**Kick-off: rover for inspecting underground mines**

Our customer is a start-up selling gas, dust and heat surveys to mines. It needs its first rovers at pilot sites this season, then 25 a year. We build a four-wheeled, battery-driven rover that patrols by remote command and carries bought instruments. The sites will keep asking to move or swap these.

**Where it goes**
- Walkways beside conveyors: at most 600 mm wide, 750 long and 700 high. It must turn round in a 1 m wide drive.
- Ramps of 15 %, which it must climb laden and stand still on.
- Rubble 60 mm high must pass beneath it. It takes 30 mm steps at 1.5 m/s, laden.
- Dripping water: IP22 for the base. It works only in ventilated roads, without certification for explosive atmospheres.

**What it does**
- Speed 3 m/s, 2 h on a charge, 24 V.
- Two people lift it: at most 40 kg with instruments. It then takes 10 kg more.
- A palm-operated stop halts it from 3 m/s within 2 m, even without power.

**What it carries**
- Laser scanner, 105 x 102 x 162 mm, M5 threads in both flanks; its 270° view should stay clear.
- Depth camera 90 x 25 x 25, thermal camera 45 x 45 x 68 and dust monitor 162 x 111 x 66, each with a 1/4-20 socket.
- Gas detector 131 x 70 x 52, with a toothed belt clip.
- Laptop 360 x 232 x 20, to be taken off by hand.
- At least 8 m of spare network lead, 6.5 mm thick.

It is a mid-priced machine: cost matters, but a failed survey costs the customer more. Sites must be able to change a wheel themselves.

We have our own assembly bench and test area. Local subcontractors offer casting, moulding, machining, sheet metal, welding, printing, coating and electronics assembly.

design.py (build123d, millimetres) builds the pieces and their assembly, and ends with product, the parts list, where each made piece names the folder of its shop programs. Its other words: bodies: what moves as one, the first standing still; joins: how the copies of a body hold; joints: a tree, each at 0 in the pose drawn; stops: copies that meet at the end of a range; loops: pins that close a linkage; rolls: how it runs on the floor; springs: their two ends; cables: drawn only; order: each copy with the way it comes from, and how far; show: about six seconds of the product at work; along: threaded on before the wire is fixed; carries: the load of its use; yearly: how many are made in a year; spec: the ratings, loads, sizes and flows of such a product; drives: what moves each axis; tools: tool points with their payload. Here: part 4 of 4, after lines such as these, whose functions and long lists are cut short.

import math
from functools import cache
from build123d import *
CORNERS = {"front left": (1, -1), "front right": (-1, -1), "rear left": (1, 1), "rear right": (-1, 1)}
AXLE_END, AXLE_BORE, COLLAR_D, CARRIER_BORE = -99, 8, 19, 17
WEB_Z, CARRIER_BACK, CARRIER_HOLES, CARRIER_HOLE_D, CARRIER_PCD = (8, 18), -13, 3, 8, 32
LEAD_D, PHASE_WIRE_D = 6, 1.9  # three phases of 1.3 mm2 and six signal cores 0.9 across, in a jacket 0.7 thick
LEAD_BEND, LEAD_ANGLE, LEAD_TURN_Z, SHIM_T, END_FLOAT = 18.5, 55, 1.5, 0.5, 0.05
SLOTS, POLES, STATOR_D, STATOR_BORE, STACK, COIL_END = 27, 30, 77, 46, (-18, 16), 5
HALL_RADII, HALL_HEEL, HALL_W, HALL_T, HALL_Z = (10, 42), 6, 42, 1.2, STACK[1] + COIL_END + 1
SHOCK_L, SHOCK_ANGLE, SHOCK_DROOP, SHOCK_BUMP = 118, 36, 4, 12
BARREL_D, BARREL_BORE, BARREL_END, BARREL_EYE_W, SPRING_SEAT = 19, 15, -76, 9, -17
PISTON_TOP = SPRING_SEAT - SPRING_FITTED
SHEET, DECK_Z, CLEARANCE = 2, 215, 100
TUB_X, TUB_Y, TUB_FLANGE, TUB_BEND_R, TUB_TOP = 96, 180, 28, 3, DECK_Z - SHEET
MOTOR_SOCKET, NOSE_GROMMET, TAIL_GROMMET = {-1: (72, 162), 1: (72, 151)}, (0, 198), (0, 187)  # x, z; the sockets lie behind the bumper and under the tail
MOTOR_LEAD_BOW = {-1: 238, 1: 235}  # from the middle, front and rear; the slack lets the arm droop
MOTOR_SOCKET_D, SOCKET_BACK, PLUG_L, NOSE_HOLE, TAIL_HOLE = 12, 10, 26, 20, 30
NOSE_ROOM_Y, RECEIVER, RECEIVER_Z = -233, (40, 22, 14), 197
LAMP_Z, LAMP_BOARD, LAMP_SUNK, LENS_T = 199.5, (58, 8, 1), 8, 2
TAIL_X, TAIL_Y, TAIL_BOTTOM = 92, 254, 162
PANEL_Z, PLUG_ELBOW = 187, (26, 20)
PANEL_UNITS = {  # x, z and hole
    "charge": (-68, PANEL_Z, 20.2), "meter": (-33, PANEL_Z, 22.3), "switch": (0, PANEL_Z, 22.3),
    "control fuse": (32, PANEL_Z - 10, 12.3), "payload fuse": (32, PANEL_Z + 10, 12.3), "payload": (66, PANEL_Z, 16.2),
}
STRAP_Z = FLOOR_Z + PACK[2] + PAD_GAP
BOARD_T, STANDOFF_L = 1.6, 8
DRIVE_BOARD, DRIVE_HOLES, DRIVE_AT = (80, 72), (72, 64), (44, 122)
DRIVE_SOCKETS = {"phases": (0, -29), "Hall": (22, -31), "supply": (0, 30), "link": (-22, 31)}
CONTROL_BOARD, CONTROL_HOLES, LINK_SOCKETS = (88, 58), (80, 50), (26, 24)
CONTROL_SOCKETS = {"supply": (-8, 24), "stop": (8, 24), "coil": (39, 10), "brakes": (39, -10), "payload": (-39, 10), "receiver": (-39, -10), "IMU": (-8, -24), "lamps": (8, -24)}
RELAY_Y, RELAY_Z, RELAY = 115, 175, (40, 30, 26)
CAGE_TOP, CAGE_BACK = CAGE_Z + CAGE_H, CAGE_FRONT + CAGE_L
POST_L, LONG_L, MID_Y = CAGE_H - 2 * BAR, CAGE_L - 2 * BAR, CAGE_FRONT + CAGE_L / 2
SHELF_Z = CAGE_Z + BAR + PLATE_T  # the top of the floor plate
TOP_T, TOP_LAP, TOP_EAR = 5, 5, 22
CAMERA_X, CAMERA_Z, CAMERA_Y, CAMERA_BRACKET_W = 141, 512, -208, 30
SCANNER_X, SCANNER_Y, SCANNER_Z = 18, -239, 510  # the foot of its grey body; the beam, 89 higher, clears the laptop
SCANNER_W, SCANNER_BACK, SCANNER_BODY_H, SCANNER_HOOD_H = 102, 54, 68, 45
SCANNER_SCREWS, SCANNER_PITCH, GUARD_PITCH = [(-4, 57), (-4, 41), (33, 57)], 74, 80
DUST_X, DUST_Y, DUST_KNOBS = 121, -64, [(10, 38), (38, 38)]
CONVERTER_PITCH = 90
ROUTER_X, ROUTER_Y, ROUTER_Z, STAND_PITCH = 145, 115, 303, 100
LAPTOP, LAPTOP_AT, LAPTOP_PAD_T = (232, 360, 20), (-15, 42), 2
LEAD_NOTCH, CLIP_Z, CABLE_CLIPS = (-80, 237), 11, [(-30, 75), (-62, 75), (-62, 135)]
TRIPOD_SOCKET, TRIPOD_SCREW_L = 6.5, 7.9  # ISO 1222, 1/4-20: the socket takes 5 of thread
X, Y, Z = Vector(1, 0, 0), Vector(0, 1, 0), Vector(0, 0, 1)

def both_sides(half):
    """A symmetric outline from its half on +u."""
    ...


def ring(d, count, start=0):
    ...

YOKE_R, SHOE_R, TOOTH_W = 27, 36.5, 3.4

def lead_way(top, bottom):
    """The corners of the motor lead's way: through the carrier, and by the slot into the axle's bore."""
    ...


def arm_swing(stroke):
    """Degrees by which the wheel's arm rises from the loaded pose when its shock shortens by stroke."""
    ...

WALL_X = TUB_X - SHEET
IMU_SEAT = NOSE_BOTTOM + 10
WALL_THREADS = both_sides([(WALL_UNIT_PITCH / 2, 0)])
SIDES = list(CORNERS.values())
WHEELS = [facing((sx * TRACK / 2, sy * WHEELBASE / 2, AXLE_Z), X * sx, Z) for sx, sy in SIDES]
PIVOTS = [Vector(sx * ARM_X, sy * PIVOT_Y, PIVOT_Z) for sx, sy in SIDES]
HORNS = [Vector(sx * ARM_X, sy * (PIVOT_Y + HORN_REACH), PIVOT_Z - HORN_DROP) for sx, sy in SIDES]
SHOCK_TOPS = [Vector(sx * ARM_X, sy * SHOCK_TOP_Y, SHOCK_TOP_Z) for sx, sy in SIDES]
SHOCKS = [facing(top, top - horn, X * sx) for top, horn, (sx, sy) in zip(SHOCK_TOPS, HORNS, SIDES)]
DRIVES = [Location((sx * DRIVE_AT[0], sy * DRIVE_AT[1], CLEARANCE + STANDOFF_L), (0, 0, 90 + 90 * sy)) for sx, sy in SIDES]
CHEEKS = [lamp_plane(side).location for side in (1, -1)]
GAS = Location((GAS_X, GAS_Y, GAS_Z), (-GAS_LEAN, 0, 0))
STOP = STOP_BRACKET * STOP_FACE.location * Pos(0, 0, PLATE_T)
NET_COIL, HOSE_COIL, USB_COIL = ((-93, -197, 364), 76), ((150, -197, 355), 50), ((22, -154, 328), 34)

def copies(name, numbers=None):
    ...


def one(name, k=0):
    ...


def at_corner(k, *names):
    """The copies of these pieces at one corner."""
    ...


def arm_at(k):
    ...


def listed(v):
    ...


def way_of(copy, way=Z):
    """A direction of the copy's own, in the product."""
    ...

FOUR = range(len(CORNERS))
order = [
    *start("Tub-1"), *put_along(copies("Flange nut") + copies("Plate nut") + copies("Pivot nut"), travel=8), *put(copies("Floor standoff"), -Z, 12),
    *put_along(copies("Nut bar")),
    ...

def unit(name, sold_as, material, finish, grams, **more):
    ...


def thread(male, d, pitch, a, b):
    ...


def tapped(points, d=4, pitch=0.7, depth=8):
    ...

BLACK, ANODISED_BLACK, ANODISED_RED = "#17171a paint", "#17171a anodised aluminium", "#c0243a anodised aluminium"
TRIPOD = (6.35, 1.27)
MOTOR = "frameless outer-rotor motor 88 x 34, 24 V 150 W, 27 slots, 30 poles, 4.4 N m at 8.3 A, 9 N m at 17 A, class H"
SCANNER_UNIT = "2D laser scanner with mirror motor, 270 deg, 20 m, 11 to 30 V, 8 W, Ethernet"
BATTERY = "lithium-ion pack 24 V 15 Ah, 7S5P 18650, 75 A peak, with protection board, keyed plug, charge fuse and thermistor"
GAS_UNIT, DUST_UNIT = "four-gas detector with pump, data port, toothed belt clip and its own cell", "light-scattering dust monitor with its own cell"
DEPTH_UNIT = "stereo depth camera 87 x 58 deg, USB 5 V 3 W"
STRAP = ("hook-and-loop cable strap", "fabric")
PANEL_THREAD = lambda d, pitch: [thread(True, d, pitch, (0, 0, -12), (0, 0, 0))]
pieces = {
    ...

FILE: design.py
    **unit("Tripod screw", "button head screw 1/4-20 x 5/16", "stainless steel", "stainless steel", 3.1, threads=[thread(True, *TRIPOD, (0, 0, 0), (0, 0, -TRIPOD_SCREW_L))]),
    **unit("Hammer nut", "hammer nut for profile 30, slot 8, M6, steel", "mild steel", "zinc steel", 3.2, threads=[thread(False, 6, 1, (0, 0, 1.6), (0, 0, -4.2))]),
    **unit("Corner bracket", "die-cast corner bracket 35 x 35 x 28 for profile 30", "aluminium", "aluminium", 24),
    **unit("Arm bush", "flanged composite bush 12 x 14 x 12, flange 20", "mild steel strip with sintered bronze and PTFE lining", "tin-plated steel", 4.88),
    **unit("Shock bush", "flanged plain bush 10 x 12 x 10, flange 18, plastic", "filled pa6 with solid lubricant", "dark grey plastic", 0.7),
    **unit("Rod wiper", "snap-in rod wiper 8 x 12 x 2 / 2.8, nbr", "rubber", "black rubber", 0.2),
    **unit("Key", "parallel key DIN 6885 A 5 x 5 x 12", "steel C45", "steel", 2.1), **unit("Shaft seal", "rotary shaft seal 15 x 26 x 7, type A, nbr", "rubber", "black rubber", 5.5),
    **unit("Lead sleeve", "silicone insulating sleeve 6.3 x 7.4, 35 long", "silicone", "white rubber", 0.5, flexible=True),
    **unit("Lead bush", "rubber cable bush for an 8 mm bore and a 6 mm cable", "rubber", "black rubber", 1),
    **unit("Shim", "shim ring 15 x 21 x 0.5, steel, DIN 988", "steel strip, cold rolled", "steel", 0.67),
    **unit("Stator", MOTOR, "electrical steel", "steel", 420), **unit("Winding", MOTOR, "copper", "copper", 260), **unit("Magnet ring", MOTOR, "steel and NdFeB", "nickel", 390),
    **unit("Tyre", "semi-pneumatic off-road tyre 175 x 82 with a closed chamber, for a 100 rim", "rubber", "#626366 rubber", 760),
    **unit("Nose grommet", "rubber grommet for a 20 mm hole, 20 x 15, 2 mm panel", "rubber", "black rubber", 2, flexible=True),
    **unit("Tail grommet", "rubber grommet for a 30 mm hole, 30 x 24, 2 mm panel", "rubber", "black rubber", 4.2, flexible=True),
    **unit("Battery cells", BATTERY, "steel", "#b9b4dc plastic", 1750), **unit("Battery holder", BATTERY, "ABS", "black plastic", 260), **unit("Battery protection", BATTERY, "FR4", "green plastic", 70),
    **unit("Bus block", "two-pole distribution block 100 A with five 20 A mini fuses", "PA6", "grey plastic", 85, threads=tapped(WALL_THREADS)),
    **unit("Contactor", "DC contactor 100 A, coil 24 V 3 W with diode", "PA6", "black plastic", 110, threads=tapped(WALL_THREADS)),
    **unit("Fuse holder", "fuse holder with 80 A main fuse", "PA6", "black plastic", 45, threads=tapped(WALL_THREADS)),
    **unit("Brake chopper", "brake chopper for a 24 V bus, on at 31 V, 16 A, with resistor and thermal cut-out", "aluminium", "aluminium", 130, threads=tapped(WALL_THREADS)),
    **unit("Brake relay", "power relay, 2 NC contacts 30 A, coil 24 V 1.7 W", "PA6", "black plastic", 55, threads=tapped(WALL_THREADS)),
    **unit("Control fuse", "panel fuse holder 12 mm with a 2 A fuse 5 x 20", "PA6", "black plastic", 6, threads=PANEL_THREAD(12, 1)),
    **unit("Payload fuse", "panel fuse holder 12 mm with a 5 A fuse 5 x 20", "PA6", "black plastic", 6, threads=PANEL_THREAD(12, 1)),
    **unit("Receiver", "2.4 GHz radio receiver 5 V 0.3 W", "ABS", "black plastic", 15), **unit("IMU", "nine-axis inertial unit, serial, 5 V 0.2 W", "ABS", "black plastic", 12),
    **unit("Stop button", "latching stop switch with a 40 mm mushroom, for a 22 mm hole, sealed back, 24 V 5 A, 1 NC", "PA6", "red plastic", 48, threads=PANEL_THREAD(22, 1.5)),
    **unit("Main switch", "battery switch 22 mm, 32 V 100 A", "PA6", "black plastic", 45, threads=PANEL_THREAD(22, 1.5)),
    **unit("Voltmeter", "panel voltmeter 22 mm, 24 V 0.2 W", "PC", "dark grey plastic", 18, threads=PANEL_THREAD(22, 1.5)),
    **unit("Socket", "round panel socket 16 mm, 6 female contacts, 5 A", "zinc", "nickel", 12, threads=[thread(True, 16, 1, (0, 0, -12), (0, 0, 0)), thread(True, 16, 1, (0, 0, 2.5), (0, 0, 10))]),
    **unit("Payload plug", "angled round cable plug 16 mm, 6 pins, 5 A", "zinc", "nickel", 24, threads=[thread(False, 16, 1, (0, 0, 4), (0, 0, 10))]),
    **unit("Charge socket", "round panel socket 20 mm, 2 female contacts, 10 A", "zinc", "nickel", 18, threads=[thread(True, 20, 1, (0, 0, -12), (0, 0, 0)), thread(True, 20, 1, (0, 0, 2.5), (0, 0, 10))]),
    **unit("Socket cap", "screw-on dust cap M20 x 1", "zinc", "nickel", 9, threads=[thread(False, 20, 1, (0, 0, 4), (0, 0, 10))]),
    **unit("Motor socket", "sealed panel socket M12 for a hub motor, 3 x 20 A and 6 signal contacts", "brass", "nickel", 9, threads=[thread(True, MOTOR_SOCKET_D, 1, (0, 0, a), (0, 0, b)) for a, b in ((-7, 0), (2, 9))]),
    **unit("Motor plug", "sealed cable plug M12 for a hub motor, 3 x 20 A and 6 signal pins", "PA6", "black plastic", 8, threads=[thread(False, MOTOR_SOCKET_D, 1, (0, 0, 3), (0, 0, 9))]),
    **unit("Panel nut M12", "panel nut M12 x 1", "brass", "nickel", 2, threads=[thread(False, MOTOR_SOCKET_D, 1, (0, 0, -4), (0, 0, 0))]),
    **unit("Panel nut M22", "panel nut M22 x 1.5", "PA6", "grey plastic", 2, threads=[thread(False, 22, 1.5, (0, 0, -4), (0, 0, 0))]),
    **unit("Panel nut M20", "panel nut M20 x 1", "brass", "nickel", 4, threads=[thread(False, 20, 1, (0, 0, -4), (0, 0, 0))]),
    **unit("Panel nut M16", "panel nut M16 x 1", "brass", "nickel", 2, threads=[thread(False, 16, 1, (0, 0, -4), (0, 0, 0))]),
    **unit("Scanner body", SCANNER_UNIT, "aluminium", "#dddcc8 paint", 760, threads=[thread(False, 5, 0.8, (s * SCANNER_W / 2, y, z), (s * (SCANNER_W / 2 - 9), y, z)) for s in (1, -1) for y, z in SCANNER_SCREWS]),
    **unit("Scanner mirror", SCANNER_UNIT, "aluminium", "chrome", 40), **unit("Scanner hood", SCANNER_UNIT, "PC", "#1b1b1f plastic", 90), **unit("Scanner base", SCANNER_UNIT, "aluminium", BLACK, 210),
    **unit("Depth camera", DEPTH_UNIT, "aluminium", "#dcdcde paint", 66, threads=[thread(False, *TRIPOD, (0, 0, 0), (0, 0, TRIPOD_SOCKET))]), **unit("Depth window", DEPTH_UNIT, "glass", "#45464a plastic", 6),
    **unit("Thermal camera", "thermal camera, 19 mm lens, 9 Hz, USB 5 V 2 W", "aluminium", BLACK, 113, threads=[thread(False, *TRIPOD, (0, 0, 0), (0, 0, -TRIPOD_SOCKET))]),
    **unit("Gas detector", GAS_UNIT, "PC", "#f6d411 plastic", 318), **unit("Gas display", GAS_UNIT, "glass", "#6f8078 plastic", 6), **unit("Gas alarm lens", GAS_UNIT, "PC", "#efdcc4 plastic", 2),
    **unit("Dust monitor", DUST_UNIT, "aluminium", "#8c8c98 paint", 1090, threads=[thread(False, *TRIPOD, (0, 0, 0), (0, 0, TRIPOD_SOCKET))]), **unit("Dust boot", DUST_UNIT, "silicone", "#4fa6c0 plastic", 170),
    **unit("Dust inlet", DUST_UNIT, "ABS", "black plastic", 20), **unit("Dust knob", DUST_UNIT, "ABS", "black plastic", 10),
    **unit("Laptop", "15 inch laptop, 19.5 V 65 W, with its own battery", "PC-ABS", "#1d1c22 plastic", 2300),
    **unit("Laptop pad", "self-adhesive mushroom-head fastener pad 25 x 50", "PA6", "black plastic", 2),
    **unit("Router", "wireless router with aerial, 12 V 5 W, self-adhesive base", "ABS", "#e4e0e6 plastic", 160),
    **unit("Converter", "DC converter 24 V (18 to 36) to 19.5 V, 12 V and 5 V, 100 W", "aluminium", "aluminium", 330, threads=tapped(both_sides([(CONVERTER_PITCH / 2, 0)]))),
    **unit("CAN adapter", "CAN to USB adapter 5 V 0.5 W", "ABS", "blue plastic", 30), **unit("USB hub", "seven-port USB hub 5 V", "ABS", "#d8d8dc plastic", 60),
    **unit("Cable clip", "self-adhesive cable clip 8 mm", "PA6", "black plastic", 1.3),
    **unit("Orange strap", *STRAP, "#f0954a plastic", 2, flexible=True), **unit("Green strap", *STRAP, "#8fdcd0 plastic", 2, flexible=True),
    **unit("White strap", *STRAP, "#f2f2ee plastic", 2, flexible=True), **unit("Teal strap", *STRAP, "#58b8b0 plastic", 1, flexible=True),
}

DROOP, BUMP = arm_swing(-SHOCK_DROOP), arm_swing(SHOCK_BUMP)
# The machine screws, the posts' nuts, the shock's gland and its eye are set with threadlocker.
# The motor's covers are bedded in sealant, and so is the top cover on the tub's two flanges, in one that doesn't set.
bodies, joints, joins, stops, loops, springs, drives = {"frame": ["Tub-1"], "mirror": ["Scanner mirror-1"]}, [], [], [], [], [], []

for k, (corner, (sx, sy)) in enumerate(CORNERS.items()):
    arm, wheel, barrel, rod = (f"{corner} {name}" for name in ("arm", "wheel", "barrel", "rod"))
    part = lambda name: one(name, k)
    bodies[arm] = [arm_at(k), *at_corner(k, "Arm bush", "Axle", "Key", "Stator carrier", "Stator", "Winding", "Hall board", "Hall screw", "Timing pin", "Lead sleeve", "Lead bush", "Shim", "Bearing inner ring", "Axle clamp", "Clamp screw", "Shock pin", "Shock clip")]
    bodies[wheel] = at_corner(k, "Rim", "Magnet ring", "Outer cover", "Inner cover", "Hub cap", "Tyre", "Bearing outer ring", "Shaft seal", "Outer screw", "Inner screw")
    bodies[barrel] = at_corner(k, "Shock barrel", "Shock gland", "Shock bush", "Shock spring", "Rod seal", "Gland seal", "Rod wiper", "Charging valve")
    bodies[rod] = at_corner(k, "Shock rod", "Shock eye", "Buffer washer", "Bump buffer", "Rebound buffer")
    joints += [  # the shock's spring holds the arm, and the wheel's load moves it
        {"name": f"{corner} swing", "type": "hinge", "on": "frame", "moves": arm, "at": listed(PIVOTS[k]), "axis": [sy, 0, 0], "range": [DROOP, BUMP], "holds_by": "load"},
        {"name": wheel, "type": "hinge", "on": arm, "moves": wheel, "at": listed(WHEELS[k].position), "axis": [1, 0, 0]},
        {"name": f"{corner} shock eye", "type": "hinge", "on": "frame", "moves": barrel, "at": listed(SHOCK_TOPS[k]), "axis": [sy, 0, 0]},
        {"name": f"{corner} shock", "type": "slide", "on": barrel, "moves": rod, "at": listed(HORNS[k]), "axis": way_of(part("Shock barrel")), "range": [-SHOCK_DROOP, SHOCK_BUMP]},
    ]
    loops.append({"between": [rod, arm], "at": listed(HORNS[k]), "axis": [1, 0, 0]})
    stops += [{"joint": f"{corner} swing", "at": end, "between": [buffer, part("Shock gland")]} for end, buffer in zip((BUMP, DROOP), at_corner(k, "Bump buffer", "Rebound buffer"))]
    springs.append({"copy": part("Shock spring"), "from": [barrel, listed((SHOCKS[k] * Pos(0, 0, SPRING_SEAT)).position)], "to": [rod, listed((SHOCKS[k] * Pos(0, 0, PISTON_TOP)).position)]})
    drives.append({"joint": wheel, "by": [part("Stator"), part("Magnet ring")], "rated": 4.4, "peak": 9, "speed": 1980})
    joins += [
        *[[bush, arm_at(k), "press"] for bush in at_corner(k, "Arm bush")], [part("Shock bush"), part("Shock barrel"), "press"],
        [part("Stator carrier"), part("Axle"), "glue"], [part("Stator"), part("Stator carrier"), "glue"],
        [part("Timing pin"), part("Stator carrier"), "glue"], [part("Lead sleeve"), part("Stator carrier"), "glue"],
        [part("Magnet ring"), part("Rim"), "glue"], [part("Hub cap"), part("Outer cover"), "glue"],
        [part("Tyre"), part("Rim"), "press"], *[[buffer, part("Shock rod"), "press"] for buffer in at_corner(k, "Bump buffer", "Rebound buffer")],  # these are stretched on
        [part("Shaft seal"), part("Inner cover"), "press"], [part("Lead bush"), part("Axle"), "press"], [part("Rod wiper"), part("Shock gland"), "snap"],
        *[[outer, part(cover), "press"] for outer, cover in zip(at_corner(k, "Bearing outer ring"), ("Inner cover", "Outer cover"))],
        [part("Pivot clip"), part("Pivot pin"), "snap"], [part("Shock clip"), part("Shock pin"), "snap"],
    ]
joints.append({"name": "scanner mirror", "type": "hinge", "on": "frame", "moves": "mirror", "at": [SCANNER_X, SCANNER_Y, SCANNER_Z + SCANNER_BODY_H], "axis": [0, 0, 1]})
drives.append({"joint": "scanner mirror", "by": ["Scanner body-1", "Scanner mirror-1"], "rated": 0.02, "peak": 0.04, "speed": 18000})
joins += [
    *[[nut, "Tub-1", "press"] for nut in copies("Flange nut") + copies("Plate nut") + copies("Pivot nut") + copies("Floor standoff")], *[[nut, "Battery strap-1", "press"] for nut in copies("Strap nut") + copies("Strap standoff")],
    ["Front bulkhead-1", "Tub-1", "weld"], ["Rear bulkhead-1", "Tub-1", "weld"], *[[bar, "Tub-1", "weld"] for bar in copies("Nut bar")], *[[nut, "Front bulkhead-1", "press"] for nut in copies("Angle nut")],
    *[[nut, "Floor plate-1", "press"] for nut in copies("Tray nut") + copies("Round cover nut")], *[[pin, one("Pivot bracket", k // 2), "press"] for k, pin in enumerate(copies("Bracket dowel"))],
    ["Nose grommet-1", "Front bulkhead-1", "snap"], ["Tail grommet-1", "Rear bulkhead-1", "snap"], ["Gas detector-1", "Gas holder-1", "snap"],
    *[[lamp, "Nose-1", "glue"] for lamp in copies("Lamp board") + copies("Lamp lens")], ["Battery protection-1", "Battery holder-1", "glue"],
    # These stick by adhesive tape, and peel off
    ["Battery pad-1", "Battery strap-1", "glue"], ["Receiver-1", "Nose-1", "glue"], ["Router-1", "Router stand-1", "glue"], *[[seal, "Top cover-1", "glue"] for seal in copies("Cover seal")],
    *[[name, "Floor plate-1", "glue"] for name in ("CAN adapter-1", "USB hub-1", *copies("Cable clip"))],
    # Each pad is a mated pair, so the laptop pulls off by hand
    *[[pad, other, "glue"] for pad in copies("Laptop pad") for other in ("Top plate-1", "Laptop-1")],
    *[[knob, "Dust monitor-1", "press"] for knob in copies("Dust knob")],  # the knobs turn on their shafts, and are drawn fast
]


def way_points(corners, radius, body="frame"):
    """Points and directions along straight runs that are joined by arcs."""
    corners = [Vector(c) for c in corners]
    ways = [(b - a).normalized() for a, b in zip(corners, corners[1:])]
    points = [(corners[0], ways[0])]
    for corner, a, b in zip(corners[1:], ways, ways[1:]):
        back = radius * math.tan(math.radians(a.get_angle(b)) / 2)
        points += [(corner - a * back, a), (corner + b * back, b)]
    points.append((corners[-1], ways[-1]))
    return [[body, listed(p), listed(w)] for p, w in points]


def lead(d, colour, *corners):
    return {"d": d, "finish": f"{colour} rubber", "through": way_points(corners, 3.3 * d)}


def wound(coil, turns, first, sweep):
    """Points round a coil from the angle first; turns: each one's offset outward and rearward; sweep: the last turn's angle, negative if clockwise."""
    (x, y, z), r = coil
    points, sense = [], 1 if sweep > 0 else -1
    for run in range(0, abs(sweep) + 360 * (len(turns) - 1) + 1, 45):
        angle, (k, share) = first + sense * run, divmod(run / 360, 1)
        a, b = turns[min(int(k), len(turns) - 1)], turns[min(int(k) + 1, len(turns) - 1)]
        blend = max(0, 4 * share - 3)
        out, back = (u + (v - u) * blend for u, v in zip(a, b))
        c, s = math.cos(math.radians(angle)), math.sin(math.radians(angle))
        points.append(["frame", listed((x + (r + out) * c, y + back, z + (r + out) * s)), listed((-s * sense, 0, c * sense))])
    return points


def coiled(d, colour, before, coil, after):
    return {"d": d, "finish": f"{colour} rubber", "through": way_points(before, 3.3 * d)[:-1] + coil + way_points(after, 3.3 * d)[1:]}


def on_wheel(k, *points):
    return [(WHEELS[k] * Pos(p)).position for p in points]


def motor_leads(k):
    """The lead from the Hall board through carrier and axle, and up beside the arm in a slack bow to its plug; then its three phase wires, to the coils."""
    (sx, sy), arm = SIDES[k], f"{list(CORNERS)[k]} arm"
    x, z = MOTOR_SOCKET[sy]
    inside = way_points(on_wheel(k, *lead_way(HALL_Z, AXLE_END - 14)), LEAD_BEND, arm)
    loop = [((x, MOTOR_LEAD_BOW[sy], z - 26), (-0.15, -0.25, 1)), ((x, TUB_Y + PLUG_L, z), (0, -1, 0))]
    outside = [["frame", [sx * p[0], sy * p[1], p[2]], listed(Vector(sx * w[0], sy * w[1], w[2]).normalized())] for p, w in loop]
    level = (WEB_Z[1] + HALL_Z) / 2 - 0.5
    phases = [on_wheel(k, (CARRIER_PCD / 2 + p[0], p[1], level), (*q, level)) for p, q in zip(ring(LEAD_D, 9, -40), ring(2 * YOKE_R + 0.4, SLOTS, -360 / SLOTS))]
    return [
        {"d": LEAD_D, "finish": "black rubber", "through": inside + outside},
        *[{"d": PHASE_WIRE_D, "finish": f"{colour} rubber", "through": way_points(ends, 0, arm)} for ends, colour in zip(phases, ("yellow", "green", "blue"))],
    ]


def on_drive(k, *points):
    return [tuple((DRIVES[k] * Pos(p)).position) for p in points]


def drive_leads(k):
    """Inside the tub: the phases from the motor's socket to the drive's terminal and on to the brake relay, and the sensor cores to the drive."""
    sx, sy = SIDES[k]
    (x, z), back, tabs = MOTOR_SOCKET[sy], TUB_Y - SOCKET_BACK, (sx * (WALL_X - RELAY[2] / 2), sy * (RELAY_Y + 9))
    terminal, (hall,) = DRIVE_SOCKETS["phases"], on_drive(k, (*DRIVE_SOCKETS["Hall"], BOARD_T))
    return [
        lead(4.5, "black", (sx * (x - 2), sy * (back - 2), z - 3), *on_drive(k, (0, DRIVE_AT[1] - back + 2, 5), (*terminal, 5))),
        lead(4.5, "black", *on_drive(k, (*terminal, 5), (*terminal, 31)), (*tabs, 139), (*tabs, RELAY_Z - RELAY[1] / 2 - 5)),
        lead(2.8, "black", (sx * x, sy * back, z + 2), (*hall[:2], z + 2), hall),
    ]


def relay_coil(k, aside=0):
    """A brake relay's coil tabs, on its top."""
    return (SIDES[k][0] * (WALL_X - RELAY[2] / 2), SIDES[k][1] * (RELAY_Y + aside), RELAY_Z + RELAY[1] / 2)


def over(point, z):
    return (*point[:2], z)


def control_socket(name, z=None):
    """A socket of the control board, or the point over it at the height z."""
    return (*CONTROL_SOCKETS[name], z or CONTROL_TOP)


def to_laptop(aside, z):
    """From the height z up through the top plate's notch, to a port in the laptop's end."""
    x, y, port = LEAD_NOTCH[0] + aside, LEAD_NOTCH[1], CAGE_TOP + TOP_T + LAPTOP_PAD_T + 6
    return [(x, y, z), (x, y, port), (x, LAPTOP_AT[1] + LAPTOP[1] / 2, port)]


DRIVE_TOP, CONTROL_TOP = CLEARANCE + STANDOFF_L + BOARD_T, STRAP_Z + STANDOFF_L + BOARD_T
DRIVE_X, POWER_Y = DRIVE_AT[0], DRIVE_AT[1] - DRIVE_SOCKETS["supply"][1]
GAS_INLET, GAS_PORT = (tuple((GAS * Pos(p)).position) for p in ((-4, -30, -8), (0, -15, 131)))
PLUG_TOP = (PANEL_UNITS["payload"][0], TAIL_Y + SHEET + PLUG_ELBOW[0], PANEL_Z + PLUG_ELBOW[1])

# Rails and what they feed
#   24 V, 80 A, in 10 mm2: pack and its protection board > plug > main fuse > main switch > contactor > bus block. The peaks add up to 4 x 17 + 7 = 75 A.
#   24 V, 20 A, in 2.5 mm2, five times: a fuse of the bus block > each drive board (8.3 A rated, 17 A peak), and the brake chopper.
#   24 V, 2 A: main switch > control fuse > voltmeter and control board. The board switches the two lamps, and the coils of contactor and brake relays in series with the stop button.
#   24 V, 5 A: main switch > payload fuse > payload socket, with the CAN pair and the stop loop > converter. Braking lifts this rail to 31 V, so no instrument lies on it.
#   29.4 V, 7.5 A: charge socket > the protection board's fused charge input. No other plug fits this socket.
#   19.5 V 3.3 A, 12 V 1.2 A, 5 V 2 A: converter > laptop; router and scanner; USB hub. The hub feeds both cameras and the CAN adapter.
#   5 V, 0.5 A: control board > receiver and IMU. Each drive board feeds its own Hall board.
#   Gas detector and dust monitor run on their own cells, and report to the hub.
# Motors
#   Three phases, five Hall wires and the thermistor's in one lead > its plug and socket > the terminal and the Hall socket of its drive board. The Hall board is the wheel's encoder.
#   0.53 N m/A and 0.62 ohm: 4.4 N m at 330 rpm takes 8.3 A at 18.3 + 5.1 = 23.4 V, and loses 43 W in the winding.
#   The closed hub bears that for a quarter of an hour and 3.4 N m without a break; level ground asks 0.3. The drive cuts the current back from 100 C at the thermistor.
# Stopping
#   The radio's stop, 0.5 s without commands and a pack down to a tenth brake the rover under power and then hold it: the drives stay enabled and keep their Hall count.
#   Only the stop button, a pulled payload plug, a fault and a loss of supply take away the drives' enable and drop contactor and brake relays.
#   Each relay's two closed contacts then short its motor's three phases: 240 N for each m/s, with no power. The rover stops from 3 m/s within about 1 m.
#   The controller reads the coils' switch back, and won't enable the drives if that has failed closed, or if they answer while the contactor should be open.
#   The chopper takes what the drives feed back when the pack can't, and gives the heat to the tub's wall.
# A lead of several cores is drawn as one, and so is each feed with its return beyond the bus block and the rear panel
cables = [
    *[cable for k in FOUR for cable in motor_leads(k) + drive_leads(k)],
    lead(6, "red", (-5, 93, 154), (-5, 115, 154), (-12, 115, 200), (-83, 65, 197), (-83, 65, 175)),  # pack to fuse
    lead(6, "red", (-83, 47, 175), (-83, 47, 207), (-50, 56, 207), (-24, 110, 207), (-4, 155, 193), (-4, 216, 193)),  # fuse to main switch
    lead(6, "red", (4, 216, 193), (4, 155, 193), (78, 65, 204), (78, 65, 182)),  # main switch to contactor
    lead(6, "red", (78, 47, 182), (78, 47, 203), (81, -47, 203), (81, -47, 179)),  # contactor to bus block
    lead(6, "black", (5, 93, 154), (5, 115, 154), (12, 115, 197), (56, 50, 197), (58, -30, 200), (81, -65, 200), (81, -65, 179)),  # pack to bus block
    lead(6.5, "red", (68, -75, 152), (DRIVE_X, -POWER_Y, 152), (DRIVE_X, -POWER_Y, DRIVE_TOP)),  # bus block to the drives, two cores each
    lead(6.5, "red", (68, -75, 161), (30, -83, 161), (-DRIVE_X, -POWER_Y, 155), (-DRIVE_X, -POWER_Y, DRIVE_TOP)),
    lead(6.5, "red", (85, -33, 152), (85, -10, 152), (78, 30, 133), (78, 70, 133), (DRIVE_X, POWER_Y, 133), (DRIVE_X, POWER_Y, DRIVE_TOP)),
    lead(6.5, "red", (73, -33, 152), (73, -20, 152), (57, 15, 150), (57, 86, 142), (-DRIVE_X, POWER_Y - 6, 142), (-DRIVE_X, POWER_Y, DRIVE_TOP)),
    lead(6.5, "red", (68, -76, 170), (-70, -76, 170)),  # and to the chopper
    *[  # CAN and enable, control board to each drive
        lead(3, "grey", *[(sx * LINK_SOCKETS[0], sy * LINK_SOCKETS[1], z) for z in (CONTROL_TOP, 204)], *on_drive(k, *[(*DRIVE_SOCKETS["link"], z) for z in (82, BOARD_T)]))
        for k, (sx, sy) in enumerate(SIDES)
    ],
    *[lead(2.5, "red", (7, 216, PANEL_Z + s * 2), (7, 206, PANEL_Z + s * 2), (30, 206, PANEL_Z + s * 10), (30, 226, PANEL_Z + s * 10)) for s in (1, -1)],  # main switch to the small fuses
    lead(2.5, "red", (34, 226, 197), (34, 215, 197), (64, 215, 191), (64, 238, 191)),  # payload fuse to its socket
    lead(3, "black", (69, 238, 190), (69, 198, 190), (8, 194, 186), (8, 160, 186), (55, 80, 182), (57, -20, 182), (74, -36, 174)),  # the panel's return, to the bus block
    lead(2.5, "red", (34, 226, 178), (34, 200, 180), (2, 199, 186), (2, 150, 186), (0, 100, 186), (-8, 50, 204), control_socket("supply", 204), control_socket("supply")),  # control fuse to the control board
    lead(2, "red", (32, 226, 174), (32, 212, 171), (-33, 210, 172), (-33, 222, 183)),  # and to the voltmeter
    lead(2.5, "yellow", (68, 238, 184), (68, 193, 182), (5, 192, 180), (5, 150, 180), (4, 95, 181), (8, 50, 204), control_socket("stop", 204), control_socket("stop")),  # stop loop, from the payload socket
    lead(2, "blue", (63, 238, 184), (63, 197, 175), (0, 197, 176), (0, 186, 179), (0, 150, 179), (-4, 90, 182), control_socket("payload", 207), control_socket("payload")),  # CAN pair, from the payload socket
    lead(2.5, "yellow", control_socket("coil"), control_socket("coil", 206), (70, 10, 206), (70, 10, 168), (70, 37, 168)),  # contactor's coil
    lead(2.5, "yellow", control_socket("brakes"), control_socket("brakes", 209), over(relay_coil(0), 209), relay_coil(0)),  # the brake relays' coils: front, rear, and across
    lead(2.5, "yellow", (42, -10, CONTROL_TOP), (42, -10, 210), over(relay_coil(2), 210), relay_coil(2)),
    *[lead(2.5, "yellow", relay_coil(k, 8), over(relay_coil(k, 8), 210), over(relay_coil(k + 1, 8), 210), relay_coil(k + 1, 8)) for k in (0, 2)],
    lead(5, "black", (-68, 238, PANEL_Z), (-68, 203, PANEL_Z), (-7, 200, 183), (-7, 165, 183), (-32, 115, 154), (-32, 75, 154)),  # charge socket to the protection board
    lead(2, "grey", control_socket("receiver"), control_socket("receiver", 200), (-36, -60, 204), (-3, -150, 203), (-3, NOSE_ROOM_Y + RECEIVER[2], 203)),  # receiver
    lead(2, "grey", control_socket("IMU"), control_socket("IMU", 202), (0, -160, 200), (0, -204, 200), (0, -204, IMU_SEAT + 9)),  # IMU
    *[  # lamps
        lead(2, "white", *[tuple(Vector(control_socket("lamps", z)) + X * 2 * s) for z in (None, 201)], (2 * s, -160, 197), (2 * s, -188, 197), (s * 50, -200, LAMP_Z), *[tuple((cheek * Pos(0, 0, z)).position) for z in (-32, -LAMP_SUNK)])
        for s, cheek in zip((1, -1), CHEEKS)
    ],
    lead(6, "black", PLUG_TOP, over(PLUG_TOP, 287), (50, 200, 280), (-30, 110, 274), (-30, -11, 274)),  # payload plug to the converter
    lead(3.5, "black", *[tuple((STOP * Pos(0, 0, z)).position) for z in (-47, -70)], (-135, 220, 420), (-135, 220, 282), (-41, 160, 282), (-41, 100, 272), (-41, -11, 272)),  # stop button to the payload lead's terminals
    lead(3.5, "black", (-62, -11, 274), (-62, 170, 274), *to_laptop(-8, 285)),  # laptop's supply
    lead(3, "black", (-10, -11, 272), (-10, 92, 272), (100, 150, 282), (100, 150, ROUTER_Z + 14), (ROUTER_X - 14, 150, ROUTER_Z + 14)),  # router's supply
    lead(3, "black", (-20, -11, 278), (-20, 66, 278), (30, 66, 274)),  # hub's supply
    lead(4.5, "black", (-50, -11, 274), (-50, 80, 274), (-50, 80, 362), (20, -120, 362), (42, -207, 400), (42, -207, SCANNER_Z - 46)),  # scanner's supply
    lead(3, "black", (-8, -104, 272), (30, -100, 272), (36, -5, 272), (-8, 20, 284), (-14, 58, 284), (30, 58, 280)),  # CAN adapter to the hub
    lead(2.5, "blue", (-68, -104, 272), (-105, -90, 272), (-105, -30, 272), (-93, -30, 272)),  # CAN pair, from the payload lead's terminals
    lead(3.5, "black", (CAMERA_X - 45, CAMERA_Y, 527.5), (82, CAMERA_Y, 527.5), (80, -150, 480), (45, -110, 360), (40, -20, 358), (72, 30, 345), (72, 62, 320), (72, 62, SHELF_Z + 22)),  # depth camera
    lead(3.5, "black", (22.5 - CAMERA_X, -205, 490), (-80, -205, 490), (-50, -150, 430), (-20, -100, 358), (30, -30, 360), (56, 40, 352), (56, 62, 320), (56, 62, SHELF_Z + 22)),  # thermal camera
    lead(3, "grey", GAS_PORT, (50, -172, 402), (84, -100, 385), (103, 62, 345), (103, 62, SHELF_Z + 22)),  # gas detector
    lead(3.5, "black", (92, 62, SHELF_Z + 22), (92, 62, 330), (100, 150, 400), (95, 190, 490), *to_laptop(8, 505)),  # hub to laptop
    coiled(  # the router's network lead to the scanner
        6.5, "#69b4cc", [(ROUTER_X - 14, 60, ROUTER_Z + 14), (112, 60, ROUTER_Z + 14), (84, 10, 347), (62, -124, 347), (54, -142, 296), (-10, -186, 284), (-60, -191, 281)],
        wound(NET_COIL, [(7, 3.3), (0, 6.6), (-7, 3.3), (-7, -3.3), (0, -6.6), (7, -3.3)], 270, -225),
        [(-34, -200, 423), (-20, -204, 398), (18, -207, 392), (18, -207, SCANNER_Z - 46)],
    ),
    coiled(  # the gas detector's sampling hose
        4.5, "#9a9aa0", [GAS_INLET, (52, -262, 208), (70, -278, 196), (108, -270, 202), (124, -240, 250), (122, -203, 300), (146, -200, 304)],
        wound(HOSE_COIL, [(0, 0), (-5, 3), (0, 6), (5, 3), (5, -3), (0, -6), (-5, -3)], 315, 45), [(195, -200, 355), (195, -200, 360)],
    ),
    coiled(  # the dust monitor's data lead, to the hub
        4, "#e9e8d8", [(DUST_X - 55, -120, 295), (56, -122, 295), (30, -152, 294)], wound(USB_COIL, [(0, 0), (4.5, 0), (2.2, 4), (-2.2, 4), (-4.5, 0), (-2.2, -4), (2.2, -4)], 270, -180),
        [(22, -158, 360), (56, -146, 364), (20, 30, 366), (42, 62, 330), (42, 62, SHELF_Z + 22)],
    ),
]


def swings(axle, degrees):
    return {f"{corner} swing": degrees for corner in CORNERS if corner.startswith(axle)}


PAYLOAD_KG = 10

product = {
    "name": "Mine inspection rover",
    "yearly": 25,
    "pieces": pieces, "bodies": bodies, "joins": joins, "joints": joints, "stops": stops, "loops": loops, "springs": springs, "drives": drives, "cables": cables, "order": order,
    "rolls": {"along": [0, -1, 0], "wheels": [[f"{corner} wheel", one("Tyre", k)] for k, corner in enumerate(CORNERS)]},
    "tools": [{"on": "Floor plate-1", "at": [0, MID_Y, SHELF_Z], "payload_kg": PAYLOAD_KG}],
    "carries": [{"on": copies("Payload rail"), "newtons": 10 * PAYLOAD_KG}],
    "show": [
        {"light": True, "move": {"roll": 450, "scanner mirror": 720}, "seconds": 1.6},
        {"move": {"roll": 550, "scanner mirror": 1080, **swings("front", BUMP - 0.5)}, "seconds": 0.6, "steady": True},
        {"move": {"roll": 700, "scanner mirror": 1440, **swings("front", 0)}, "seconds": 0.6, "steady": True},
        {"move": {"roll": 1000, "scanner mirror": 1800, **swings("rear", BUMP - 0.5)}, "seconds": 0.9, "steady": True},
        {"move": {"roll": 1100, "scanner mirror": 2160, **swings("rear", 0)}, "seconds": 0.6},
        {"move": {"roll": 0, "scanner mirror": 2880}, "seconds": 2},
    ],
    # The watts are the motors' rating, the hours hold at a mean of 180 W, and the IP number is the base's alone
    "spec": {"grams": 34500, "volts": 24, "watts": 600, "run_hours": 2, "ip": 22},
}
